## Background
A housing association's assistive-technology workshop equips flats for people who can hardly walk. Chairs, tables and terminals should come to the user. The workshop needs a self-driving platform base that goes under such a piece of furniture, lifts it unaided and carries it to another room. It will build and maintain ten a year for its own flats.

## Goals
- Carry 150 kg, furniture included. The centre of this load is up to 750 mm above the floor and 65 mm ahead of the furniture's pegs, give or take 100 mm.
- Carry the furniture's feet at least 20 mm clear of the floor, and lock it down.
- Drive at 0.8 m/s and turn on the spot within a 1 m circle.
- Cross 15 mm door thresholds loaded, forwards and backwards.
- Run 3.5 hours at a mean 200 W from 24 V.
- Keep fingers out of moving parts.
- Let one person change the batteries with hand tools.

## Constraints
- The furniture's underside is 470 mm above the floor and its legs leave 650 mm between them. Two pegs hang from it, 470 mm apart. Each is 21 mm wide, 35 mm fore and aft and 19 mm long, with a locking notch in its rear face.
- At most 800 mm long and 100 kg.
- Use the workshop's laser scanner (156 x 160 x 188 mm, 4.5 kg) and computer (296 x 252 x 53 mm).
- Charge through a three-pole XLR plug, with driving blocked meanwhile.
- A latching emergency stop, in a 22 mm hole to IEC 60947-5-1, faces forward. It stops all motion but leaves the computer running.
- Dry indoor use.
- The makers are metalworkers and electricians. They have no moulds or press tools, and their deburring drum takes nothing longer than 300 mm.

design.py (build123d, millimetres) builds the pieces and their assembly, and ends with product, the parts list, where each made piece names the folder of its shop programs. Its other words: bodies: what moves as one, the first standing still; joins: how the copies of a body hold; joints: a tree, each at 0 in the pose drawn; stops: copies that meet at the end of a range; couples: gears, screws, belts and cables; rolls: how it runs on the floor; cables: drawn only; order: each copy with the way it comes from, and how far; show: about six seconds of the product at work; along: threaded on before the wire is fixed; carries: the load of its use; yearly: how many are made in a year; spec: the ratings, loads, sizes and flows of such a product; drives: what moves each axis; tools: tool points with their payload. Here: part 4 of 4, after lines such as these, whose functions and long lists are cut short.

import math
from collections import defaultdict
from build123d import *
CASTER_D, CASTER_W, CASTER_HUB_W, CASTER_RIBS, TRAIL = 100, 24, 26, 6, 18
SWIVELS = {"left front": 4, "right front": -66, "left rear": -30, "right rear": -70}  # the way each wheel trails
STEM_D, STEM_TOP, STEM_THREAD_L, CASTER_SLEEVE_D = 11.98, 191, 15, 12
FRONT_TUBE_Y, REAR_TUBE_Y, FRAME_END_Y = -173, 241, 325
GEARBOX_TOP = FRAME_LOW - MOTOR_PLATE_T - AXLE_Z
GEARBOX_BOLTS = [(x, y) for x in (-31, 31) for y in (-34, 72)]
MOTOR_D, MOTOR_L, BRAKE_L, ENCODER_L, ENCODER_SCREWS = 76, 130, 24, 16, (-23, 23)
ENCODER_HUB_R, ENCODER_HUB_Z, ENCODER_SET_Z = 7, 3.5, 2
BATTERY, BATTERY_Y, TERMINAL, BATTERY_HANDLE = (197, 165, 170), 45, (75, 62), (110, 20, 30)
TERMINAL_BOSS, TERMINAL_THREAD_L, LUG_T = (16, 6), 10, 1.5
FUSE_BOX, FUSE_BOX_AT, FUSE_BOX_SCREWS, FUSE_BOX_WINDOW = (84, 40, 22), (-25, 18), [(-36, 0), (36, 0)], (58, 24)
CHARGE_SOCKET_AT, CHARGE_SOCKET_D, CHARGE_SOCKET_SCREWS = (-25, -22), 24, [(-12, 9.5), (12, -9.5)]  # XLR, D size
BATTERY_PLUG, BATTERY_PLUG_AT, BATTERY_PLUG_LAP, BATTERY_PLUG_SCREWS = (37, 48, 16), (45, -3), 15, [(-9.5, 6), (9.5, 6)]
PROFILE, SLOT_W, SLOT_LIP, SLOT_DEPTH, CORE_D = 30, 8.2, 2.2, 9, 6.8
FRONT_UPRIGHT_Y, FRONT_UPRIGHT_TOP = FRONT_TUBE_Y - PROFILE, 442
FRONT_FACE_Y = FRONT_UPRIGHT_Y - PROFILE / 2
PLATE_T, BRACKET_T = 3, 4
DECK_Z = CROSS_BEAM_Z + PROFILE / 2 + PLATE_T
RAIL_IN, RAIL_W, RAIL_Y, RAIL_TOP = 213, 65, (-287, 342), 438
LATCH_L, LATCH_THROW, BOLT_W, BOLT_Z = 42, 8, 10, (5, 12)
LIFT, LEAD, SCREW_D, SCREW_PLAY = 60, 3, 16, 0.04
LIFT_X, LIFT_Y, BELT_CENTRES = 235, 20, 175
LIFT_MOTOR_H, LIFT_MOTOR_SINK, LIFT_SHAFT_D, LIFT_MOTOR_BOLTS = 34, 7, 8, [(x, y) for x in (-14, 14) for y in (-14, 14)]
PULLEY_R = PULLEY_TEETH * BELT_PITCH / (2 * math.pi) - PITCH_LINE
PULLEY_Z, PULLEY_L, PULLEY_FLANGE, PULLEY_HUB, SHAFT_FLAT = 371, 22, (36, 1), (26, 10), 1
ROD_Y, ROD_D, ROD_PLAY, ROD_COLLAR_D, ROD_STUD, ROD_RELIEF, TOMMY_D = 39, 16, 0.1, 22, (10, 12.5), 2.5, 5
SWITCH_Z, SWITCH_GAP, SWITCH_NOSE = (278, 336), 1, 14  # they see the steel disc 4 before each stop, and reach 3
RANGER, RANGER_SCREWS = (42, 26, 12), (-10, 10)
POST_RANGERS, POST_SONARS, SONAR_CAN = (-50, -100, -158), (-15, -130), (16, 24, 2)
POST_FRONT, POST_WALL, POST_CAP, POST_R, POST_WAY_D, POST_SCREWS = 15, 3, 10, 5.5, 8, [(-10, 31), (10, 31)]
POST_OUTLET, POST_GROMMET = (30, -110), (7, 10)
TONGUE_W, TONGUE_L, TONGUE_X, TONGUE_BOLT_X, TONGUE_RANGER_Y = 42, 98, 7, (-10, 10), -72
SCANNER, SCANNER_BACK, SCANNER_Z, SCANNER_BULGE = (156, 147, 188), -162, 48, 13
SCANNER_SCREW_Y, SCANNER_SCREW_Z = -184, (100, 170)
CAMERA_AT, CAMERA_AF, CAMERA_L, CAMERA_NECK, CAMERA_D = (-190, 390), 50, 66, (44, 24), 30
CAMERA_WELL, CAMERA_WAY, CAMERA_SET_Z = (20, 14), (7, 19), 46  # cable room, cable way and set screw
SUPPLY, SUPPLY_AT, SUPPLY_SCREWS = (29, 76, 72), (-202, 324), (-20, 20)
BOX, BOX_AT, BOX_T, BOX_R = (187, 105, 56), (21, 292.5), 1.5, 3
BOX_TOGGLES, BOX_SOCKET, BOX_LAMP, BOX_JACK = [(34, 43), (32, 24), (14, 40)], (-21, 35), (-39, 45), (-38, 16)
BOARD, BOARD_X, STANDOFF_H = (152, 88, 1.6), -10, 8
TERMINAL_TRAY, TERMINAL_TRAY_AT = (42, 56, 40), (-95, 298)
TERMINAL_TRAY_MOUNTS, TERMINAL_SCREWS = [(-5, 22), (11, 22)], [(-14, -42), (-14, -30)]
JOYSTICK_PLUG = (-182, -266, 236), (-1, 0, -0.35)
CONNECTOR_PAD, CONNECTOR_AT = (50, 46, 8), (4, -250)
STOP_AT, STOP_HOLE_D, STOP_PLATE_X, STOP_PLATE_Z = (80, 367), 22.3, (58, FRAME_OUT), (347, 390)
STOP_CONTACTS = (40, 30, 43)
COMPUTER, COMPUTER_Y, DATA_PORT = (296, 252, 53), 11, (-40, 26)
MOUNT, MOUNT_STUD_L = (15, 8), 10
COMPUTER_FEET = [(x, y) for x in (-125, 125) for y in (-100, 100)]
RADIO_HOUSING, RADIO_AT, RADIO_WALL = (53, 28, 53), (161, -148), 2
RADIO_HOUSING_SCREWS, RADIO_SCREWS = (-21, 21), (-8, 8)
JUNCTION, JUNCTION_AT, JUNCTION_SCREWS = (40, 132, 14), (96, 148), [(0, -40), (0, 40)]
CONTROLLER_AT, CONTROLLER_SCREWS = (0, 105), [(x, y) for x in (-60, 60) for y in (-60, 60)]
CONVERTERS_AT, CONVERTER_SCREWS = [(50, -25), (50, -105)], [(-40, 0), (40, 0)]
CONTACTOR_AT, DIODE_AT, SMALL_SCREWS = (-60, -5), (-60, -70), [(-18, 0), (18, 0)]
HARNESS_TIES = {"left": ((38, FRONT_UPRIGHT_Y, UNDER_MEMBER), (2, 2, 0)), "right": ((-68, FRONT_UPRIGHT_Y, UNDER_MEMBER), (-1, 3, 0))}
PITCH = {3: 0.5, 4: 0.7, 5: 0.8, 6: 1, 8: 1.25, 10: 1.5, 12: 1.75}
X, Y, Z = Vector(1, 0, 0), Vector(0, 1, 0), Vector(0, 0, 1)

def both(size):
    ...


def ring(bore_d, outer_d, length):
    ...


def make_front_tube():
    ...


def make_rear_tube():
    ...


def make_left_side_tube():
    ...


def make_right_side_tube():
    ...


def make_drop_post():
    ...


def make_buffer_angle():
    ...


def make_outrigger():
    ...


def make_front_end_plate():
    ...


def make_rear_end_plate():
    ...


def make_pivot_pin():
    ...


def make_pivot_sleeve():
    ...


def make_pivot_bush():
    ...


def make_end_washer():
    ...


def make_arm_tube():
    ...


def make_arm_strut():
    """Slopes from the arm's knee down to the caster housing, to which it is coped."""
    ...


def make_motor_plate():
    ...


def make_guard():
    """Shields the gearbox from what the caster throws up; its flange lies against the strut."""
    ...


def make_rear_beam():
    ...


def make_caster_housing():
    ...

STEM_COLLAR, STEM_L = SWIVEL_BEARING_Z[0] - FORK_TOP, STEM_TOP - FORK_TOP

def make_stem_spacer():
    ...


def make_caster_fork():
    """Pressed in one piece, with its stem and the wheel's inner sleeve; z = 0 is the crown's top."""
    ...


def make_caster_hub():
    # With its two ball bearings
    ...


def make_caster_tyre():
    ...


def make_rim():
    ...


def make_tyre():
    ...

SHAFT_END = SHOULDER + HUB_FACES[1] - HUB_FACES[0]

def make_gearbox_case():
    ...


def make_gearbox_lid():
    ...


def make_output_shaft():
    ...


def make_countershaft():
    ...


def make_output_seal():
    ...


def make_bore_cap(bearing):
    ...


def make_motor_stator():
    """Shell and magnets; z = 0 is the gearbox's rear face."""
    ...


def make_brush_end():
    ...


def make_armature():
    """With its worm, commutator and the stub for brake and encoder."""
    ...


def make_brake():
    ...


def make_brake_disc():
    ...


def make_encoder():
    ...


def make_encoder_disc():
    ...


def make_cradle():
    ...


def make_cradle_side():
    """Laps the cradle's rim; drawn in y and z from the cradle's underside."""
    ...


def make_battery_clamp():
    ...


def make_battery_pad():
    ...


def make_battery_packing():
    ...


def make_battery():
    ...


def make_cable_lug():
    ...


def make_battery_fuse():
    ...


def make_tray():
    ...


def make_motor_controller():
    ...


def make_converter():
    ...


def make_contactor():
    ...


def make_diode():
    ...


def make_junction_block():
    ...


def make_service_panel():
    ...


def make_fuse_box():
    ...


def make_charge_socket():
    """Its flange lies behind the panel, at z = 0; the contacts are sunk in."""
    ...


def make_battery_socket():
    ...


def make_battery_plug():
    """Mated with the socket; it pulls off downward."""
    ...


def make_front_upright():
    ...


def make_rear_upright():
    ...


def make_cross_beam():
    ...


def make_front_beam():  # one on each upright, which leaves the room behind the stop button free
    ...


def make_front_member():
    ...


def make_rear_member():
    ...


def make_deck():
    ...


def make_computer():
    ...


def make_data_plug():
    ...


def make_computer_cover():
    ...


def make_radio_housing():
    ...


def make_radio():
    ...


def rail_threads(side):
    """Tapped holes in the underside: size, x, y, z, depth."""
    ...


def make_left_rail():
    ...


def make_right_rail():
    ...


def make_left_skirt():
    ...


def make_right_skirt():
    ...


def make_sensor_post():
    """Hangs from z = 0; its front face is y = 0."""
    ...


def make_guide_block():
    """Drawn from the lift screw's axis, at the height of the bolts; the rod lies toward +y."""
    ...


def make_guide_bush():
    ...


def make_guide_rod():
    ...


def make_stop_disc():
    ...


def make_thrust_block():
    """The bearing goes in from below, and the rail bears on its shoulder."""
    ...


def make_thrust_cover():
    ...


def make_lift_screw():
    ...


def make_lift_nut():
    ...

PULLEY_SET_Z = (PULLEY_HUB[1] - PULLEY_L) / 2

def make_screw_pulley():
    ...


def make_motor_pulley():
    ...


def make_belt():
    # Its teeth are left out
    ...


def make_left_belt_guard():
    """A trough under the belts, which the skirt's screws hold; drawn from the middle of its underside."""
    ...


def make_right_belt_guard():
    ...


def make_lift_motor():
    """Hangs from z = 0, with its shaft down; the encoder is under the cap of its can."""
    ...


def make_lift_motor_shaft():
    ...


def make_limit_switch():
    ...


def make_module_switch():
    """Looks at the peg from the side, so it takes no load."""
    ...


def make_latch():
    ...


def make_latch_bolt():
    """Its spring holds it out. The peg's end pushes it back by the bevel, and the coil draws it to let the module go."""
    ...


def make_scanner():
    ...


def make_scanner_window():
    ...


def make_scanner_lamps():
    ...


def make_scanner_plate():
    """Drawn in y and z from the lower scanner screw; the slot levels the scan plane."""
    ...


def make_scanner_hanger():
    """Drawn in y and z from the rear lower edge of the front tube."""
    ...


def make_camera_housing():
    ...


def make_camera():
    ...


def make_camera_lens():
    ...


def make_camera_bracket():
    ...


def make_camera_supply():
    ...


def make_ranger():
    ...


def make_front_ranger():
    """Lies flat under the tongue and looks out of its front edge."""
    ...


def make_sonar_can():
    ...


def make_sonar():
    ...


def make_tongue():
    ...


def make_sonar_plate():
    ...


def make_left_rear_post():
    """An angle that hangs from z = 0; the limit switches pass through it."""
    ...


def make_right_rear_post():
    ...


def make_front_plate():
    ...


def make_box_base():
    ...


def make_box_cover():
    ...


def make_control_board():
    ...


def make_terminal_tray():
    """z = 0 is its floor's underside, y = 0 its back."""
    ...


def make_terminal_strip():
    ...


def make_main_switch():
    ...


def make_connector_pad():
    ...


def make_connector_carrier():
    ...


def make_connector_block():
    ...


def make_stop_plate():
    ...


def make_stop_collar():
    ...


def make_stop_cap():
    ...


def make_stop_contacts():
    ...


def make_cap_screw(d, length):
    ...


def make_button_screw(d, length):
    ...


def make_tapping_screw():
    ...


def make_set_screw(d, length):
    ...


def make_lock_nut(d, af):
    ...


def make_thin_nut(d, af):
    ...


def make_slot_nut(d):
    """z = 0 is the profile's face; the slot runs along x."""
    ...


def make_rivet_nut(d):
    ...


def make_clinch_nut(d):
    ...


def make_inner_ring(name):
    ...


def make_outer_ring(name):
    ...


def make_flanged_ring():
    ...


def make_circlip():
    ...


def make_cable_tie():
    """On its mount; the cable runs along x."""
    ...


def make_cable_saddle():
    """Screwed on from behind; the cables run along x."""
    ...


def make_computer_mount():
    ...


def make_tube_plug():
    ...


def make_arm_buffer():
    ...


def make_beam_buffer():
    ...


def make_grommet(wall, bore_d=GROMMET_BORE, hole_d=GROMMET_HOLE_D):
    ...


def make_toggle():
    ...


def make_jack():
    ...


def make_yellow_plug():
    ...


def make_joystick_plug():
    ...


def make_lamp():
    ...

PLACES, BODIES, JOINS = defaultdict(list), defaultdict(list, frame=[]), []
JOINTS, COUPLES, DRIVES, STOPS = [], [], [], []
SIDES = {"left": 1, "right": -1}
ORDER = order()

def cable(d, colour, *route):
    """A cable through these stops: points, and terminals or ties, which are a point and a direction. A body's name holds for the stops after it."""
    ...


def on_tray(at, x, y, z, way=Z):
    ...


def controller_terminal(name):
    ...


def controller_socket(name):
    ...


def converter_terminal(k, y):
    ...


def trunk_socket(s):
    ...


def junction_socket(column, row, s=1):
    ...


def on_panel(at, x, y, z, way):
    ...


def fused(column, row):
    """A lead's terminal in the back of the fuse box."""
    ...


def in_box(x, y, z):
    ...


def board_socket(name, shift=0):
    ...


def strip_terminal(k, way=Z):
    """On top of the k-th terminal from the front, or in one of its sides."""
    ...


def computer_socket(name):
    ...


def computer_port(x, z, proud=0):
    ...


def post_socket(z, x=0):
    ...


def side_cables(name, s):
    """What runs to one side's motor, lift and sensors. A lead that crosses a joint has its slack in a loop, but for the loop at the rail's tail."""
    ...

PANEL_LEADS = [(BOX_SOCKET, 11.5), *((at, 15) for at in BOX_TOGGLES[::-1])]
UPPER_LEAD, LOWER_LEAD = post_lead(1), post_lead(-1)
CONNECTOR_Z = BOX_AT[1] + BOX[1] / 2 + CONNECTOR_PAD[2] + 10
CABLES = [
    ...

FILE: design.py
    cable(7, "red", on_tray(CONTACTOR_AT, 10, 0, 54), (-43, 1, 356), (-26, 15, 362), (-11, 27, 348), controller_terminal("plus")),
    cable(7, "black", fused(1, 1), (19, 220, 347), (10, 121, 363), (2, 52, 350), controller_terminal("minus")),
    cable(5, "red", on_tray(CONTACTOR_AT, -10, -3, 50, Y), (-70, -50, 330), (-70, -65, 320), on_tray(DIODE_AT, -10, 0, 24)),
    cable(5, "red", on_tray(CONTACTOR_AT, 10, -3, 50, Y), (-50, -51, 330), (-50, -65, 320), on_tray(DIODE_AT, 10, 0, 24)),
    cable(7, "red", fused(0, 0), (-12, 224, 335), (-67, 138, 370), (-93, -2, 370), (-97, -148, 351), (-96, -207, 358), (-95, -232, 347), strip_terminal(4)),  # feed, and the switched return
    cable(6, "grey", fused(1, 0), (12, 223, 337), (-12, 129, 370), (-22, 0, 369), (-32, -152, 342), (-39, -191, 315), ((-44, SCANNER_BACK - 41, SCANNER_Z + SCANNER[2] + 22), Z)),  # scanner's supply
    cable(4, "red", fused(2, 1), (32, 220, 346), (27, 110, 358), (-5, 25, 343), (-28, -5, 306), converter_terminal(0, 12)),
    cable(4, "red", fused(3, 0), (46, 220, 344), (37, 100, 362), (-8, -43, 341), (-28, -85, 303), converter_terminal(1, 10)),
    cable(3, "red", fused(2, 0), (28, 216, 341), (20, 166, 336), controller_socket("logic")),
    cable(5, "red", fused(3, 1), (43, 276, 339), (35, 268, 327), on_panel(CHARGE_SOCKET_AT, -4, CHARGE_SOCKET_D / 2 - 1, -18, Z)),  # charger
    *(c for name, s in SIDES.items() for c in side_cables(name, s)),
    # harnesses and leads out of the front box
    cable(8, "light grey", board_socket("left"), (-20, -248, 286), (-27, -258, 301), (-46, -254, 339), (-45, -250, 355), (-26, -239, 385),
          (8, -224, 401), HARNESS_TIES["left"], (62, -177, 407), (80, -153, 403), (93, -128, 379), (100, -62, 351), (92, 61, 351), trunk_socket(1)),
    cable(8, "light grey", board_socket("right"), (-47, -246, 285), (-47, -256, 297), (-49, -259, 323), (-53, -255, 345), (-60, -244, 386),
          HARNESS_TIES["right"], (-82, -161, 407), (-88, -132, 383), (-113, -91, 340), (-93, 63, 351), trunk_socket(-1)),
    cable(4, "red", ((STOP_AT[0] - STOP_CONTACTS[0] / 2, FRONT_FACE_Y + 20, STOP_AT[1]), X), (35, -206, 371),
          (-1, -235, 382), (-35, -252, 373), (-45, -258, 349), (-29, -254, 323), board_socket("stop")),  # stop button
    cable(4, "blue", board_socket("contactor"), (-54, -250, 305), (-54, -263, 324), (-49, -257, 354), (-48, -245, 367), (-44, -214, 373),
          (-44, -148, 350), (-57, -82, 320), (-60, -52, 303), on_tray(CONTACTOR_AT, 0, -26, 17, Y)),  # coil, auxiliary contact and precharge
    cable(3, "black", board_socket("enable"), (-28, -248, 306), (-41, -252, 334), (-43, -245, 351), (-37, -223, 366), (-14, -148, 353), (-14, 43, 359), controller_socket("enable")),
    cable(3, "blue", board_socket("inhibit"), (-19, -246, 305), (-40, -249, 331), (-50, -245, 351), (-52, -226, 370), (-11, -119, 377),
          (5, 120, 365), (14, 241, 325), (19, 263, 319), on_panel(CHARGE_SOCKET_AT, 4, CHARGE_SOCKET_D / 2 - 1, -18, Z)),
    cable(3, "white", board_socket("sensor"), (-40, -254, 306), (-43, -265, 329), (-39, -258, 348), (-26, -245, 360), (-13, -246, 363), ((CONNECTOR_AT[0] - 10, CONNECTOR_AT[1] - 9, CONNECTOR_Z), Y)),
    cable(4, "light grey", ((TONGUE_X, FRONT_UPRIGHT_Y + TONGUE_RANGER_Y + RANGER[1] / 2, FRONT_UPRIGHT_TOP - RANGER[2] / 2), Y), (5, -247, 429),
          (0, -236, 400), (3, -228, 376), (13, -237, 364), ((CONNECTOR_AT[0] + 16, CONNECTOR_AT[1] - 9, CONNECTOR_Z), Y)),  # front ranger
    cable(5, "black", ((CONNECTOR_AT[0] - 17, CONNECTOR_AT[1] - 20, CONNECTOR_Z), X), (-56, -272, 363),
          (-111, -274, 347), (-134, -272, 311), (-155, -268, 257), JOYSTICK_PLUG),  # joystick, on the sensor bus
    *(cable(2, "red", board_socket("panel", 2.5 * (k - 1)), (in_box(BOX[0] / 2 - BOX_T - depth, *at), X)) for k, (at, depth) in enumerate(PANEL_LEADS)),
    cable(2, "red", board_socket("panel", -5), (78, -242, 280), (86, -241, 261), (in_box(BOX[0] / 2 - BOX_T - 11.5, *BOX_JACK), X)),
    cable(2, "red", board_socket("lamp"), (in_box(BOX[0] / 2 - BOX_T - 5, *BOX_LAMP), X)),
    # terminal strip, main switch and camera
    cable(4, "blue", converter_terminal(1, -10), (-29, -120, 297), (-59, -153, 333), (-78, -205, 359), (-91, -244, 350), strip_terminal(2)),  # 12 V
    cable(6, "red", strip_terminal(2, X), (-58, -249, 316), board_socket("supply")),
    cable(6, "red", strip_terminal(1), (-106, -261, 347), (-128, -259, 349), (-147, -257, 325), (-144, -259, 291), (-133, -260, 278),
          (Vector(TERMINAL_TRAY_AT[0] - 24, FRONT_FACE_Y - PLATE_T - 39, TERMINAL_TRAY_AT[1] - 24), X)),  # main switch
    cable(4, "red", strip_terminal(4, -X), (-124, -241, 307), (-154, -240, 269), (-186, -237, 262), ((SUPPLY_AT[0], -235, SUPPLY_AT[1] - SUPPLY[1] / 2), Z)),  # camera's supply
    cable(4, "black", ((CAMERA_AT[0] + CAMERA_WELL[0] / 2, FRONT_TUBE_Y - PROFILE / 2 - BRACKET_T - CAMERA_WAY[1], CAMERA_AT[1]), X),
          (-150, -210, 387), (-141, -213, 371), (-155, -218, 349), ((SUPPLY_AT[0] + SUPPLY[0] / 2, -220, SUPPLY_AT[1] + 20), X)),  # camera
    cable(4, "white", ((SUPPLY_AT[0] + SUPPLY[0] / 2, -205, SUPPLY_AT[1] + 6), X), (-156, -193, 332), (-120, -147, 350),
          (-102, -134, 376), (-88, -137, 396), (-63, -149, 412), (-29, -146, 422), computer_port(-16, 29)),  # its signal
    # computer
    cable(6, "white", ((44, SCANNER_BACK - 41, SCANNER_Z + SCANNER[2] + 22), Z), (50, -195, 309), (70, -167, 339),
          (92, -145, 369), (94, -142, 399), (70, -152, 427), (29, -146, 431), computer_port(14, 30)),  # scanner
    cable(4, "white", (in_box(BOX[0] / 2 + 44, *BOX_JACK), X), (174, -241, 262), (175, -249, 282), (152, -253, 313), (144, -244, 346),
          (161, -215, 388), (155, -187, 416), (102, -167, 436), (13, -148, 422), computer_port(-2, 21)),  # yellow plug
    cable(5, "grey", computer_port(*DATA_PORT, 30), (-23, -176, 429), (62, -175, 446), (112, -131, 441), (152, -122, 434), (165, -95, 429), (164, -40, 420), (170, 60, 416),
          (165, 159, 425), (110, 195, 428), (76, 194, 405), (54, 178, 374), (31, 147, 349), controller_socket("data")),  # motor controller
    cable(6, "white", converter_terminal(0, -10), (-38, -19, 316), (11, 22, 351), (50, 120, 358), (53, 178, 381), (66, 203, 404),
          (114, 235, 416), (143, 225, 435), (141, 193, 447), (118, 158, 429), computer_socket("supply")),  # 19 V
    *(cable(4, "white", computer_socket(f"{name} radio"), *via, ((s * RADIO_AT[0], RADIO_AT[1] + 7, DECK_Z + 6), Y)) for name, s, via in [
        ("left", 1, [(27, 170, 430), (70, 204, 444), (144, 186, 440), (172, 100, 408), (174, -40, 398), (172, -98, 396)]),
        ("right", -1, [(-114, 170, 430), (-142, 194, 442), (-176, 174, 441), (-170, 78, 411), (-170, -40, 399), (-172, -98, 396)])]),
    cable(5, "light grey", computer_socket("bus"), (-53, 166, 431), (-14, 198, 448), (6, 233, 435), (-20, 237, 406),
          (-54, 196, 396), (-66, 175, 380), (-84, 143, 333), junction_socket(1, 1, -1)),  # sensor bus
    # sensor post: a lead for its upper and one for its lower sensors, which hang in a loop under the skirt
    cable(3, "grey", "left lift", post_socket(POST_SONARS[0]), (230, -218, 399), (229, -215, 390), (228, -225, 372), post_socket(POST_RANGERS[0], -1.6)),
    cable(3, "grey", "left lift", post_socket(POST_RANGERS[0], 1.6), (232, -220, 358), (230, -219, 330), post_socket(POST_RANGERS[1], -1.6)),
    cable(3, "grey", "left lift", post_socket(POST_SONARS[1]), (229, -216, 281), (227, -218, 268), post_socket(POST_RANGERS[2], -1.6)),
    cable(3, "light grey", "left lift", post_socket(POST_RANGERS[1], 1.6), (238, -227, 314), UPPER_LEAD[0], (267, -213, 312), (266, -189, 327),
          (261, -168, 364), (270, -109, 387), UPPER_LEAD[1], (263, 240, 384), (265, 260, 347), (277, 268, 345), UPPER_LEAD[2]),
    cable(3, "light grey", "left lift", post_socket(POST_RANGERS[2], 1.6), (234, -226, 268), (238, -222, 297), LOWER_LEAD[0], (269, -210, 307),
          (269, -179, 321), (266, -156, 362), (265, -100, 386), LOWER_LEAD[1], (266, 243, 379), (267, 266, 346), (278, 275, 345), LOWER_LEAD[2]),
]

# ---------------------------------------------------------------- the list of pieces


def thread(d, start, way, length, male=False, pitch=None):
    return {"male": male, "d": d, "pitch": pitch or PITCH[d], "from": list(Vector(start)), "to": list(Vector(start) + way * length)}


def tapped_in(d, spots, depth, z=0, way=Z):
    return [thread(d, (x, y, z), way, depth) for x, y in spots]


def made(material, finish, *names, **more):
    return {name: {"folder": name.lower().replace(" ", "_"), "material": material, "finish": finish, **more} for name in names}


def bought(name, material, finish, grams, threads=None):
    return {"bought": name, "material": material, "finish": finish, "grams": grams, **({"threads": threads} if threads else {})}

GEARMOTOR = "wheelchair gear motor 24 V 200 W with spring brake 6.7 W of at most 0.8 N m and worm and spur gearbox 28:1"  # and of at least 0.5 N m, to stop the base within 0.7 m
LIFT_MOTOR, ENCODER = "worm gear motor 24 V 45 W, 120 rpm, 2 N m, with Hall encoder", "optical kit encoder 5 V, 1024 lines"
WHEEL = "wheelchair drive wheel, pneumatic tyre 62-203, 330 over the tread, bore 17 with keyway"
CASTER = "wheelchair castor 100 x 24, grey rubber, ball bearings, pressed fork with 12 mm stem of class 10.9"
SWIVEL_BEARING, THRUST_BEARING = "flanged ball bearing F6001-2RS 12 x 28 x 8", "double-row angular-contact ball bearing 3201-2RS 12 x 32 x 15.9"
LATCH, POWER_PLUG = "spring-locked solenoid bolt 24 V 8 W, throw 8, holds 1,000 N, with bolt switch", "battery connector 2-pole, 70 A with leads of 10 mm2, finger-safe"
LASER, PC, STOP = "laser scanner 180 deg, 24 V 20 W", "compact computer 19 V 60 W", "emergency stop mushroom button 22 mm, latching"
CAMERA, CONNECTOR = "cylindrical camera 30 mm, 12 V 2 W", "plug-in terminal block 6-way on carrier"
STEEL, ALLOY, SHEET, PLATED = "mild steel S235", "aluminium 6061-T6", "aluminium 5052-H32", "zinc steel"
ACROSS = [(x, 0) for x in RANGER_SCREWS]

PIECES = {
    **made(STEEL, "black paint", "Front tube", "Rear tube", "Left side tube", "Right side tube", "Drop post", "Buffer angle", "Outrigger", "Front end plate", "Rear end plate", "Pivot sleeve",
           "Arm tube", "Arm strut", "Motor plate", "Guard", "Rear beam", "Caster housing", "Cradle", "Cradle side", "Battery clamp"),
    **made("structural steel S355", "black paint", "Pivot pin"),
    **made(STEEL, PLATED, "Thrust cover", "Terminal tray"),
    **made(STEEL, "blackened steel", "End washer", "Stop disc"),
    **made("stainless steel 303", "stainless steel", "Stem spacer"),
    **made("stainless steel 303", "stainless steel", "Guide rod", threads=[thread(ROD_STUD[0], (0, 0, ROD_RELIEF), Z, ROD_STUD[1] - ROD_RELIEF, True)]),
    **made("steel C45", "steel", "Lift screw"),
    **made("phosphor bronze", "bronze", "Lift nut", "Pivot bush", "Guide bush"),
    **made("aluminium 6063-T6", "aluminium", "Front upright", "Rear upright", "Cross beam", "Front beam", "Front member", "Rear member", "Left rear post", "Right rear post"),
    **made(ALLOY, "aluminium", "Left rail", threads=[thread(d, (x, y, z), Z, depth) for d, x, y, z, depth in rail_threads(1)]),
    **made(ALLOY, "aluminium", "Right rail", threads=[thread(d, (x, y, z), Z, depth) for d, x, y, z, depth in rail_threads(-1)]),
    **made(ALLOY, "black aluminium", "Guide block"),
    **made(ALLOY, "aluminium", "Sensor post", "Thrust block", "Scanner plate", "Scanner hanger", "Camera housing",
           "Stop plate", "Tongue", "Sonar plate", "Camera bracket"),
    **made(SHEET, "aluminium", "Left skirt", "Right skirt", "Deck", "Tray", "Front plate", "Service panel", "Left belt guard", "Right belt guard", "Box base", "Box cover"),
    **made("foam", "black foam", "Battery packing", "Battery pad", "Connector pad"),
    **made("PA12", "#e6e6d2 plastic", "Radio housing"),
    **made("FR4", "green plastic", "Control board"),
    "Rim": bought(WHEEL, "aluminium A356", "#c9cacf paint", 1400),
    "Tyre": bought(WHEEL, "rubber", "#c6c7ba rubber", 850),
    "Caster fork": bought(CASTER, "alloy steel 42CrMo4", PLATED, 260, [thread(12, (0, 0, STEM_L), -Z, STEM_THREAD_L, True)]),
    "Caster hub": bought(CASTER, "PA6", "black plastic", 95),
    "Caster tyre": bought(CASTER, "rubber", "#b9bcb0 rubber", 70),
    "Gearbox case": bought(GEARMOTOR, "aluminium A380", "dark grey paint", 1250),
    "Gearbox lid": bought(GEARMOTOR, "aluminium A380", "dark grey paint", 300, tapped_in(6, GEARBOX_BOLTS, 14, GEARBOX_TOP, -Z)),
    "Output shaft": bought(GEARMOTOR, "alloy steel 42CrMo4", "steel", 800, [thread(12, (0, 0, SHAFT_END - 3), Z, 21, True)]),
    "Countershaft": bought(GEARMOTOR, "phosphor bronze", "bronze", 260),
    "Output seal": bought(GEARMOTOR, "PA6", "black plastic", 12),
    "Output cap": bought(GEARMOTOR, "PA6", "black plastic", 6),
    "Countershaft cap": bought(GEARMOTOR, "PA6", "black plastic", 3),
    "Motor stator": bought(GEARMOTOR, STEEL, "black paint", 1300),
    "Brush end": bought(GEARMOTOR, "aluminium A380", "grey paint", 220),
    "Armature": bought(GEARMOTOR, "steel C45", "copper", 1550),
    "Brake": bought(GEARMOTOR, STEEL, PLATED, 420, tapped_in(3, [(x, 0) for x in ENCODER_SCREWS], 8, BRAKE_L, -Z)),
    "Brake disc": bought(GEARMOTOR, "bakelite", "brown plastic", 20),
    **{f"Gearmotor {size} {kind} ring": bought(GEARMOTOR, "bearing steel 100Cr6", "steel", grams * share)
       for size, grams in (("6004", 69), ("6000", 19), ("6001", 22), ("608", 12)) for kind, share in (("outer", 0.7), ("inner", 0.3))},
    "Encoder": bought(ENCODER, "PC", "black plastic", 20),
    "Encoder disc": bought(ENCODER, ALLOY, "aluminium", 4, [thread(3, (0, ENCODER_HUB_R, ENCODER_SET_Z), -Y, 3)]),
    "Lift motor": bought(LIFT_MOTOR, "zinc", PLATED, 400),
    "Lift motor shaft": bought(LIFT_MOTOR, "steel C45", "steel", 18),
    "Motor pulley": bought("timing pulley HTD 5M, 20 teeth, 20 wide, bore 8", ALLOY, "aluminium", 38, [thread(4, (LIFT_SHAFT_D / 2, 0, 0), X, PULLEY_R - LIFT_SHAFT_D / 2)]),
    "Screw pulley": bought("timing pulley HTD 5M, 20 teeth, 10 wide, bore 16", ALLOY, "aluminium", 26, [thread(4, (SCREW_D / 2, 0, PULLEY_SET_Z), X, (PULLEY_HUB[0] - SCREW_D) / 2)]),
    "Belt": bought("timing belt HTD 450-5M-9", "rubber CR", "black rubber", 16),
    "Limit switch": bought("inductive limit switch M8, 24 V, 3 mm", "stainless steel 304", "stainless steel", 14, [thread(8, (0, 0, -SWITCH_NOSE), Z, SWITCH_NOSE + 20, True, 1)]),
    "Module switch": bought("inductive block switch 24 V, 4 mm", "PBT-GF30", "black plastic", 18),
    "Latch": bought(LATCH, STEEL, PLATED, 85),
    "Latch bolt": bought(LATCH, "steel C45", "steel", 18),
    "Battery": bought("sealed lead-acid battery 12 V 40 Ah with handle", "ABS", "dark grey plastic", 13000,
                      tapped_in(6, [(x, -TERMINAL[1]) for x in both(2 * TERMINAL[0])], TERMINAL_THREAD_L, BATTERY[2] + TERMINAL_BOSS[1], -Z)),
    "Battery fuse": bought("battery terminal fuse 32 V 60 A in its holder", "PA6-GF30", "red plastic", 35),
    "Cable lug": bought("ring cable lug M6, 10 mm2", "copper", "copper", 6),
    "Battery socket": bought(POWER_PLUG, "PC", "red plastic", 30, tapped_in(3, BATTERY_PLUG_SCREWS, 7)),
    "Battery plug": bought(POWER_PLUG, "PC", "red plastic", 30),
    "Charge socket": bought("charging socket XLR 3-pole, 24 V 16 A, pin 3 inhibits the drives", "zinc", "black paint", 30, tapped_in(3, CHARGE_SOCKET_SCREWS, 4, 0, -Z)),
    "Diode": bought("rectifier diode module 100 V 50 A", "PBT-GF30", "black plastic", 45, tapped_in(4, SMALL_SCREWS, 7)),
    "Motor controller": bought("two-channel motor controller 24 V, 2 x 40 A, with logic supply and enable inputs", ALLOY, "dark grey paint", 450, tapped_in(4, CONTROLLER_SCREWS, 7)),
    "Converter": bought("DC-DC converter 24 V in, 12 to 19 V out, 100 W", ALLOY, "aluminium", 260, tapped_in(4, CONVERTER_SCREWS, 7)),
    "Contactor": bought("contactor 24 V 100 A, coil 4 W, with auxiliary contact", "PBT-GF30", "black plastic", 220, tapped_in(4, SMALL_SCREWS, 7)),
    "Fuse box": bought("fuse box 24 V 100 A with plus and negative bus and six blade fuses", "PA6-GF30", "black plastic", 120, tapped_in(4, FUSE_BOX_SCREWS, 7)),
    "Junction block": bought("passive distribution box 24 V 10 A with ten M12 sockets and a 16-pole trunk socket", "PBT-GF30", "grey plastic", 130, tapped_in(4, JUNCTION_SCREWS, 7)),
    "Computer": bought(PC, "galvanised steel DX51D", "#a9b8ae paint", 2700, tapped_in(4, COMPUTER_FEET, 12)),
    "Computer cover": bought(PC, "steel DC01", "#2b2d30 paint", 800),
    "Radio": bought("radio module 2.4 GHz with antenna, USB 5 V", "ABS", "black plastic", 18, tapped_in(3, [(x, 0) for x in RADIO_SCREWS], 7)),
    "Scanner": bought(LASER, "aluminium A380", "#2a94de paint", 3300,
                      [thread(6, (s * SCANNER[0] / 2, SCANNER_SCREW_Y - SCANNER_BACK, z - SCANNER_Z), -X * s, 12) for s in (1, -1) for z in SCANNER_SCREW_Z]),
    "Scanner window": bought(LASER, "PC", "black plastic", 1180),
    "Scanner lamps": bought(LASER, "PC", "#5a7a30 plastic", 20),
    "Camera": bought(CAMERA, ALLOY, "black paint", 45),
    "Camera lens": bought(CAMERA, "glass", "#9a9448 plastic", 3),
    "Camera supply": bought("camera interface with supply, 24 V in, 12 V 3 W out", ALLOY, "#3c1216 paint", 160, tapped_in(4, [(0, y) for y in SUPPLY_SCREWS], 8)),
    "Ranger": bought("infrared range sensor 12 V 0.3 W", "ABS", "black plastic", 12, tapped_in(3, ACROSS, 7)),
    "Front ranger": bought("infrared range sensor 12 V 0.3 W, side-looking", "ABS", "black plastic", 12, tapped_in(3, ACROSS, 7)),
    "Sonar": bought("ultrasonic range sensor 12 V 0.3 W", "ABS", "light grey plastic", 20, tapped_in(3, ACROSS, 7)),
    "Sonar can": bought("ultrasonic range sensor 16 mm, 12 V 0.3 W", ALLOY, "black paint", 8),
    "Terminal strip": bought("terminal strip 6-way 24 V 20 A, with fuse terminals of 10 A and 2 A", "PA6", "#55657a plastic", 40),
    "Main switch": bought("lit main switch 24 V 16 A in its case", "ABS", "black plastic", 30, tapped_in(3, TERMINAL_SCREWS, 8, 0, -Z)),
    "Connector carrier": bought(CONNECTOR, "FR4", "#d6b04e plastic", 5),
    "Connector block": bought(CONNECTOR, "PA6", "#ee7a1e plastic", 14),
    "Stop collar": bought(STOP, "PA6", "black plastic", 20, [thread(22, (0, 0, -14), Z, 13, True, 1)]),
    "Stop cap": bought(STOP, "PA6", "#e02a1c plastic", 12),
    "Stop contacts": bought("contact block 24 V 10 A, normally closed, with ring nut M22", "PA6", "black plastic", 35, [thread(22, (0, 0, 0), -Z, 13, False, 1)]),
    "Yellow plug": bought("barrel plug 5.5 x 2.1", "PVC", "#e2d23a plastic", 6),
    "Joystick plug": bought("jack plug 6.35, 4-pole, for a hand joystick, 12 V 1 A", "PA6", "black plastic", 12),
    "Data plug": bought("serial data plug with hood", "PVC", "#6c86a8 plastic", 10),
    "Tube plug": bought("ribbed tube plug 40 x 30", "HDPE", "black plastic", 6),
    "Arm buffer": bought("rubber buffer 20 x 15, 70 Shore A, M6 female", "rubber", "black rubber", 12, [thread(6, (0, 0, 0), -Z, 8)]),
    "Beam buffer": bought("rubber buffer 25 x 40, M6 male", "rubber", "black rubber", 32, [thread(6, (0, 0, 0), Z, 12, True)]),
    "Computer mount": bought("rubber mount 15 x 8 with two M4 studs", "rubber", "black rubber", 6, [thread(4, (0, 0, z), Z, MOUNT_STUD_L, True) for z in (-MOUNT_STUD_L, MOUNT[1])]),
    "Circlip": {**bought("circlip DIN 471 12 x 1", "spring steel", "blackened steel", 0.5), "flexible": True},
    "Cable tie": bought("cable tie on adhesive mount 19 x 19", "PA6", "black plastic", 2),
    "Cable saddle": bought("cable tie on screw mount M3", "PA6", "black plastic", 2, tapped_in(3, [(0, 0)], 4.5)),
    "Grommet": bought("split grommet 22 x 28 for 3 mm", "rubber", "black rubber", 3),
    "Post grommet": bought("grommet 7 x 10 for 3 mm", "rubber", "black rubber", 0.5),
    "Box grommet": bought("grommet 22 x 28 for 1.5 mm", "rubber", "black rubber", 3),
    **{f"Slot nut M{d}": bought(f"T-slot nut, slot 8, M{d}", STEEL, PLATED, 8, [thread(d, (0, 0, -SLOT_LIP), -Z, 4.7)]) for d in (6, 8)},
    **{f"Rivet nut M{d}": bought(f"flush rivet nut M{d}", STEEL, PLATED, d / 2, [thread(d, (0, 0, 0), -Z, 2 * d)]) for d in (6, 8)},
    **{f"{name} bearing {kind} ring": bought(unit, "bearing steel 100Cr6", "steel", grams * share)
       for name, unit, grams in (("Swivel", SWIVEL_BEARING, 24), ("Thrust", THRUST_BEARING, 58)) for kind, share in (("outer", 0.7), ("inner", 0.3))},
    **{name: {"bought": f"{norm} {name.split()[-1]}", "finish": PLATED} for name in PLACES for kind, norm in (
        ("Cap screw", "ISO4762"), ("Button screw", "ISO7380"), ("Set screw", "ISO4026"), ("Lock nut", "ISO10511"), ("Thin nut", "ISO4035"), ("Washer", "ISO7089"), ("Clinch nut", "CLINCH"))
       if name.startswith(kind)},
    "Wheel nut": {"bought": "ISO10511 M12", "finish": "brass"},
    "Tapping screw": {"bought": "TAPPING 2.9x9.5"},
    "Standoff": {"bought": f"STANDOFF M3x{STANDOFF_H}"},
    "Toggle switch": bought("miniature toggle switch 24 V 5 A", "PA6", "chrome", 5, [thread(6, (0, 0, 0), Z, 8, True, 0.75)]),
    "Jack": {"bought": "JACK 5.5x2.1"},
    "Lamp": {"bought": "LED 5", "finish": "red plastic"},
}


def rolled(distance):
    return {"roll": distance, **{f"{name} caster": -round(math.degrees(2 * distance / CASTER_D)) for name in SWIVELS}}


def copies(piece, shape):
    return [at * shape for at in PLACES[piece]]


if __name__ == "__main__":
    assembly = Compound(children=[
        *copies("Front tube", make_front_tube()),  # Front tube
        *copies("Rear tube", make_rear_tube()),  # Rear tube
        *copies("Left side tube", make_left_side_tube()),  # Left side tube
        *copies("Right side tube", make_right_side_tube()),  # Right side tube
        *copies("Drop post", make_drop_post()),  # Drop post
        *copies("Buffer angle", make_buffer_angle()),  # Buffer angle
        *copies("Outrigger", make_outrigger()),  # Outrigger
        *copies("Front end plate", make_front_end_plate()),  # Front end plate
        *copies("Rear end plate", make_rear_end_plate()),  # Rear end plate
        *copies("Pivot sleeve", make_pivot_sleeve()),  # Pivot sleeve
        *copies("Arm tube", make_arm_tube()),  # Arm tube
        *copies("Arm strut", make_arm_strut()),  # Arm strut
        *copies("Motor plate", make_motor_plate()),  # Motor plate
        *copies("Guard", make_guard()),  # Guard
        *copies("Rear beam", make_rear_beam()),  # Rear beam
        *copies("Caster housing", make_caster_housing()),  # Caster housing
        *copies("Cradle", make_cradle()),  # Cradle
        *copies("Cradle side", make_cradle_side()),  # Cradle side
        *copies("Battery clamp", make_battery_clamp()),  # Battery clamp
        *copies("Pivot pin", make_pivot_pin()),  # Pivot pin
        *copies("Thrust cover", make_thrust_cover()),  # Thrust cover
        *copies("Terminal tray", make_terminal_tray()),  # Terminal tray
        *copies("End washer", make_end_washer()),  # End washer
        *copies("Stop disc", make_stop_disc()),  # Stop disc
        *copies("Stem spacer", make_stem_spacer()),  # Stem spacer
        *copies("Guide rod", make_guide_rod()),  # Guide rod
        *copies("Lift screw", make_lift_screw()),  # Lift screw
        *copies("Lift nut", make_lift_nut()),  # Lift nut
        *copies("Pivot bush", make_pivot_bush()),  # Pivot bush
        *copies("Guide bush", make_guide_bush()),  # Guide bush
        *copies("Front upright", make_front_upright()),  # Front upright
        *copies("Rear upright", make_rear_upright()),  # Rear upright
        *copies("Cross beam", make_cross_beam()),  # Cross beam
        *copies("Front beam", make_front_beam()),  # Front beam
        *copies("Front member", make_front_member()),  # Front member
        *copies("Rear member", make_rear_member()),  # Rear member
        *copies("Left rear post", make_left_rear_post()),  # Left rear post
        *copies("Right rear post", make_right_rear_post()),  # Right rear post
        *copies("Left rail", make_left_rail()),  # Left rail
        *copies("Right rail", make_right_rail()),  # Right rail
        *copies("Sensor post", make_sensor_post()),  # Sensor post
        *copies("Guide block", make_guide_block()),  # Guide block
        *copies("Thrust block", make_thrust_block()),  # Thrust block
        *copies("Scanner plate", make_scanner_plate()),  # Scanner plate
        *copies("Scanner hanger", make_scanner_hanger()),  # Scanner hanger
        *copies("Camera housing", make_camera_housing()),  # Camera housing
        *copies("Stop plate", make_stop_plate()),  # Stop plate
        *copies("Tongue", make_tongue()),  # Tongue
        *copies("Sonar plate", make_sonar_plate()),  # Sonar plate
        *copies("Camera bracket", make_camera_bracket()),  # Camera bracket
        *copies("Left skirt", make_left_skirt()),  # Left skirt
        *copies("Right skirt", make_right_skirt()),  # Right skirt
        *copies("Deck", make_deck()),  # Deck
        *copies("Tray", make_tray()),  # Tray
        *copies("Front plate", make_front_plate()),  # Front plate
        *copies("Service panel", make_service_panel()),  # Service panel
        *copies("Left belt guard", make_left_belt_guard()),  # Left belt guard
        *copies("Right belt guard", make_right_belt_guard()),  # Right belt guard
        *copies("Box base", make_box_base()),  # Box base
        *copies("Box cover", make_box_cover()),  # Box cover
        *copies("Battery packing", make_battery_packing()),  # Battery packing
        *copies("Battery pad", make_battery_pad()),  # Battery pad
        *copies("Connector pad", make_connector_pad()),  # Connector pad
        *copies("Radio housing", make_radio_housing()),  # Radio housing
        *copies("Control board", make_control_board()),  # Control board
        *copies("Rim", make_rim()),  # Rim
        *copies("Tyre", make_tyre()),  # Tyre
        *copies("Caster fork", make_caster_fork()),  # Caster fork
        *copies("Caster hub", make_caster_hub()),  # Caster hub
        *copies("Caster tyre", make_caster_tyre()),  # Caster tyre
        *copies("Gearbox case", make_gearbox_case()),  # Gearbox case
        *copies("Gearbox lid", make_gearbox_lid()),  # Gearbox lid
        *copies("Output shaft", make_output_shaft()),  # Output shaft
        *copies("Countershaft", make_countershaft()),  # Countershaft
        *copies("Output seal", make_output_seal()),  # Output seal
        *copies("Output cap", make_bore_cap("6004")),  # Output cap
        *copies("Countershaft cap", make_bore_cap("6000")),  # Countershaft cap
        *copies("Motor stator", make_motor_stator()),  # Motor stator
        *copies("Brush end", make_brush_end()),  # Brush end
        *copies("Armature", make_armature()),  # Armature
        *copies("Brake", make_brake()),  # Brake
        *copies("Brake disc", make_brake_disc()),  # Brake disc
        *copies("Gearmotor 6004 outer ring", make_outer_ring("6004")),  # Gearmotor 6004 outer ring
        *copies("Gearmotor 6004 inner ring", make_inner_ring("6004")),  # Gearmotor 6004 inner ring
        *copies("Gearmotor 6000 outer ring", make_outer_ring("6000")),  # Gearmotor 6000 outer ring
        *copies("Gearmotor 6000 inner ring", make_inner_ring("6000")),  # Gearmotor 6000 inner ring
        *copies("Gearmotor 6001 outer ring", make_outer_ring("6001")),  # Gearmotor 6001 outer ring
        *copies("Gearmotor 6001 inner ring", make_inner_ring("6001")),  # Gearmotor 6001 inner ring
        *copies("Gearmotor 608 outer ring", make_outer_ring("608")),  # Gearmotor 608 outer ring
        *copies("Gearmotor 608 inner ring", make_inner_ring("608")),  # Gearmotor 608 inner ring
        *copies("Encoder", make_encoder()),  # Encoder
        *copies("Encoder disc", make_encoder_disc()),  # Encoder disc
        *copies("Lift motor", make_lift_motor()),  # Lift motor
        *copies("Lift motor shaft", make_lift_motor_shaft()),  # Lift motor shaft
        *copies("Motor pulley", make_motor_pulley()),  # Motor pulley
        *copies("Screw pulley", make_screw_pulley()),  # Screw pulley
        *copies("Belt", make_belt()),  # Belt
        *copies("Limit switch", make_limit_switch()),  # Limit switch
        *copies("Module switch", make_module_switch()),  # Module switch
        *copies("Latch", make_latch()),  # Latch
        *copies("Latch bolt", make_latch_bolt()),  # Latch bolt
        *copies("Battery", make_battery()),  # Battery
        *copies("Battery fuse", make_battery_fuse()),  # Battery fuse
        *copies("Cable lug", make_cable_lug()),  # Cable lug
        *copies("Battery socket", make_battery_socket()),  # Battery socket
        *copies("Battery plug", make_battery_plug()),  # Battery plug
        *copies("Charge socket", make_charge_socket()),  # Charge socket
        *copies("Diode", make_diode()),  # Diode
        *copies("Motor controller", make_motor_controller()),  # Motor controller
        *copies("Converter", make_converter()),  # Converter
        *copies("Contactor", make_contactor()),  # Contactor
        *copies("Fuse box", make_fuse_box()),  # Fuse box
        *copies("Junction block", make_junction_block()),  # Junction block
        *copies("Computer", make_computer()),  # Computer
        *copies("Computer cover", make_computer_cover()),  # Computer cover
        *copies("Radio", make_radio()),  # Radio
        *copies("Scanner", make_scanner()),  # Scanner
        *copies("Scanner window", make_scanner_window()),  # Scanner window
        *copies("Scanner lamps", make_scanner_lamps()),  # Scanner lamps
        *copies("Camera", make_camera()),  # Camera
        *copies("Camera lens", make_camera_lens()),  # Camera lens
        *copies("Camera supply", make_camera_supply()),  # Camera supply
        *copies("Ranger", make_ranger()),  # Ranger
        *copies("Front ranger", make_front_ranger()),  # Front ranger
        *copies("Sonar", make_sonar()),  # Sonar
        *copies("Sonar can", make_sonar_can()),  # Sonar can
        *copies("Terminal strip", make_terminal_strip()),  # Terminal strip
        *copies("Main switch", make_main_switch()),  # Main switch
        *copies("Connector carrier", make_connector_carrier()),  # Connector carrier
        *copies("Connector block", make_connector_block()),  # Connector block
        *copies("Stop collar", make_stop_collar()),  # Stop collar
        *copies("Stop cap", make_stop_cap()),  # Stop cap
        *copies("Stop contacts", make_stop_contacts()),  # Stop contacts
        *copies("Yellow plug", make_yellow_plug()),  # Yellow plug
        *copies("Joystick plug", make_joystick_plug()),  # Joystick plug
        *copies("Data plug", make_data_plug()),  # Data plug
        *copies("Tube plug", make_tube_plug()),  # Tube plug
        *copies("Arm buffer", make_arm_buffer()),  # Arm buffer
        *copies("Beam buffer", make_beam_buffer()),  # Beam buffer
        *copies("Computer mount", make_computer_mount()),  # Computer mount
        *copies("Circlip", make_circlip()),  # Circlip
        *copies("Cable tie", make_cable_tie()),  # Cable tie
        *copies("Cable saddle", make_cable_saddle()),  # Cable saddle
        *copies("Grommet", make_grommet(PLATE_T)),  # Grommet
        *copies("Post grommet", make_grommet(POST_WALL, *POST_GROMMET)),  # Post grommet
        *copies("Box grommet", make_grommet(BOX_T)),  # Box grommet
        *copies("Slot nut M6", make_slot_nut(6)),  # Slot nut M6
        *copies("Slot nut M8", make_slot_nut(8)),  # Slot nut M8
        *copies("Rivet nut M6", make_rivet_nut(6)),  # Rivet nut M6
        *copies("Rivet nut M8", make_rivet_nut(8)),  # Rivet nut M8
        *copies("Swivel bearing outer ring", make_flanged_ring()),  # Swivel bearing outer ring
        *copies("Swivel bearing inner ring", make_inner_ring("6001")),  # Swivel bearing inner ring
        *copies("Thrust bearing outer ring", make_outer_ring("3201")),  # Thrust bearing outer ring
        *copies("Thrust bearing inner ring", make_inner_ring("3201")),  # Thrust bearing inner ring
        *copies("Button screw M8x16", make_button_screw(8, 16)),  # Button screw M8x16
        *copies("Button screw M3x8", make_button_screw(3, 8)),  # Button screw M3x8
        *copies("Set screw M3x3", make_set_screw(3, 3)),  # Set screw M3x3
        *copies("Cap screw M6x16", make_cap_screw(6, 16)),  # Cap screw M6x16
        *copies("Washer M12", ring(13, 24, 2.5)),  # Washer M12
        *copies("Button screw M8x50", make_button_screw(8, 50)),  # Button screw M8x50
        *copies("Lock nut M8", make_lock_nut(8, 13)),  # Lock nut M8
        *copies("Lock nut M12", make_lock_nut(12, 18)),  # Lock nut M12
        *copies("Button screw M6x14", make_button_screw(6, 14)),  # Button screw M6x14
        *copies("Thin nut M8x1", make_thin_nut(8, 13)),  # Thin nut M8x1
        *copies("Cap screw M4x35", make_cap_screw(4, 35)),  # Cap screw M4x35
        *copies("Cap screw M4x40", make_cap_screw(4, 40)),  # Cap screw M4x40
        *copies("Cap screw M5x35", make_cap_screw(5, 35)),  # Cap screw M5x35
        *copies("Set screw M4x6", make_set_screw(4, 6)),  # Set screw M4x6
        *copies("Set screw M4x8", make_set_screw(4, 8)),  # Set screw M4x8
        *copies("Button screw M3x6", make_button_screw(3, 6)),  # Button screw M3x6
        *copies("Cap screw M8x40", make_cap_screw(8, 40)),  # Cap screw M8x40
        *copies("Button screw M4x12", make_button_screw(4, 12)),  # Button screw M4x12
        *copies("Button screw M8x20", make_button_screw(8, 20)),  # Button screw M8x20
        *copies("Button screw M4x10", make_button_screw(4, 10)),  # Button screw M4x10
        *copies("Button screw M3x10", make_button_screw(3, 10)),  # Button screw M3x10
        *copies("Cap screw M5x20", make_cap_screw(5, 20)),  # Cap screw M5x20
        *copies("Button screw M6x12", make_button_screw(6, 12)),  # Button screw M6x12
        *copies("Button screw M4x8", make_button_screw(4, 8)),  # Button screw M4x8
        *copies("Button screw M6x20", make_button_screw(6, 20)),  # Button screw M6x20
        *copies("Cap screw M6x30", make_cap_screw(6, 30)),  # Cap screw M6x30
        *copies("Button screw M8x45", make_button_screw(8, 45)),  # Button screw M8x45
        *copies("Washer M8", ring(8.4, 16, 1.6)),  # Washer M8
        *copies("Button screw M8x40", make_button_screw(8, 40)),  # Button screw M8x40
        *copies("Button screw M8x12", make_button_screw(8, 12)),  # Button screw M8x12
        *copies("Set screw M5x10", make_set_screw(5, 10)),  # Set screw M5x10
        *copies("Clinch nut M3", make_clinch_nut(3)),  # Clinch nut M3
        *copies("Clinch nut M4", make_clinch_nut(4)),  # Clinch nut M4
        *copies("Thin nut M6x0.75", make_thin_nut(6, 10)),  # Thin nut M6x0.75
        *copies("Button screw M6x10", make_button_screw(6, 10)),  # Button screw M6x10
        *copies("Lock nut M4", make_lock_nut(4, 7)),  # Lock nut M4
        *copies("Wheel nut", make_lock_nut(12, 18)),  # Wheel nut
        *copies("Tapping screw", make_tapping_screw()),  # Tapping screw
        *copies("Standoff", ring(3, 4.2, STANDOFF_H)),  # Standoff
        *copies("Toggle switch", make_toggle()),  # Toggle switch
        *copies("Jack", make_jack()),  # Jack
        *copies("Lamp", make_lamp()),  # Lamp
    ])

product = {
    "name": "MOVEMENT mobile platform",
    "yearly": 10,
    "pieces": PIECES,
    "bodies": dict(BODIES),
    "joins": JOINS,  # guide rods, pivot screws, set screws and gearmotor bolts also get thread-locker
    "joints": JOINTS,
    "couples": COUPLES,
    "drives": DRIVES,
    "stops": STOPS,
    "cables": CABLES,
    "order": ORDER,
    "rolls": {"along": [0, -1, 0], "wheels": [["left wheel", "Tyre-1"], ["right wheel", "Tyre-2"]]},
    "tools": [{"on": f"{name.title()} rail-1", "at": [s * (RAIL_IN + RAIL_W / 2), LIFT_Y, RAIL_TOP], "payload_kg": 75} for name, s in SIDES.items()],
    "carries": [{"on": ["Left rail-1", "Right rail-1"], "newtons": 1500}],
    "show": [
        {"move": {f"{name} swivel": 90 - angle for name, angle in SWIVELS.items()}, "seconds": 0.7},
        {"move": rolled(400), "seconds": 1.3},
        {"move": {"left lift": LIFT, "right lift": LIFT}, "seconds": 1.5},
        {"move": rolled(800), "seconds": 1.3},
        {"move": {"left latch": LATCH_THROW, "right latch": LATCH_THROW}, "seconds": 0.3},
        {"move": {"left lift": 0, "right lift": 0}, "seconds": 1.2},
    ],
    # The mass is an estimate. The watts are the mean of a day's use: computer, scanner and sensors 110, drives and lifts 90.
    "spec": {"grams": 86000, "size": [580, 665, 452], "volts": 24, "watts": 200, "run_hours": 3.5, "loads": [{"on": "Deck-1", "newtons": 100, "way": [0, 0, -1], "at": [0, COMPUTER_Y, DECK_Z]}]},
}
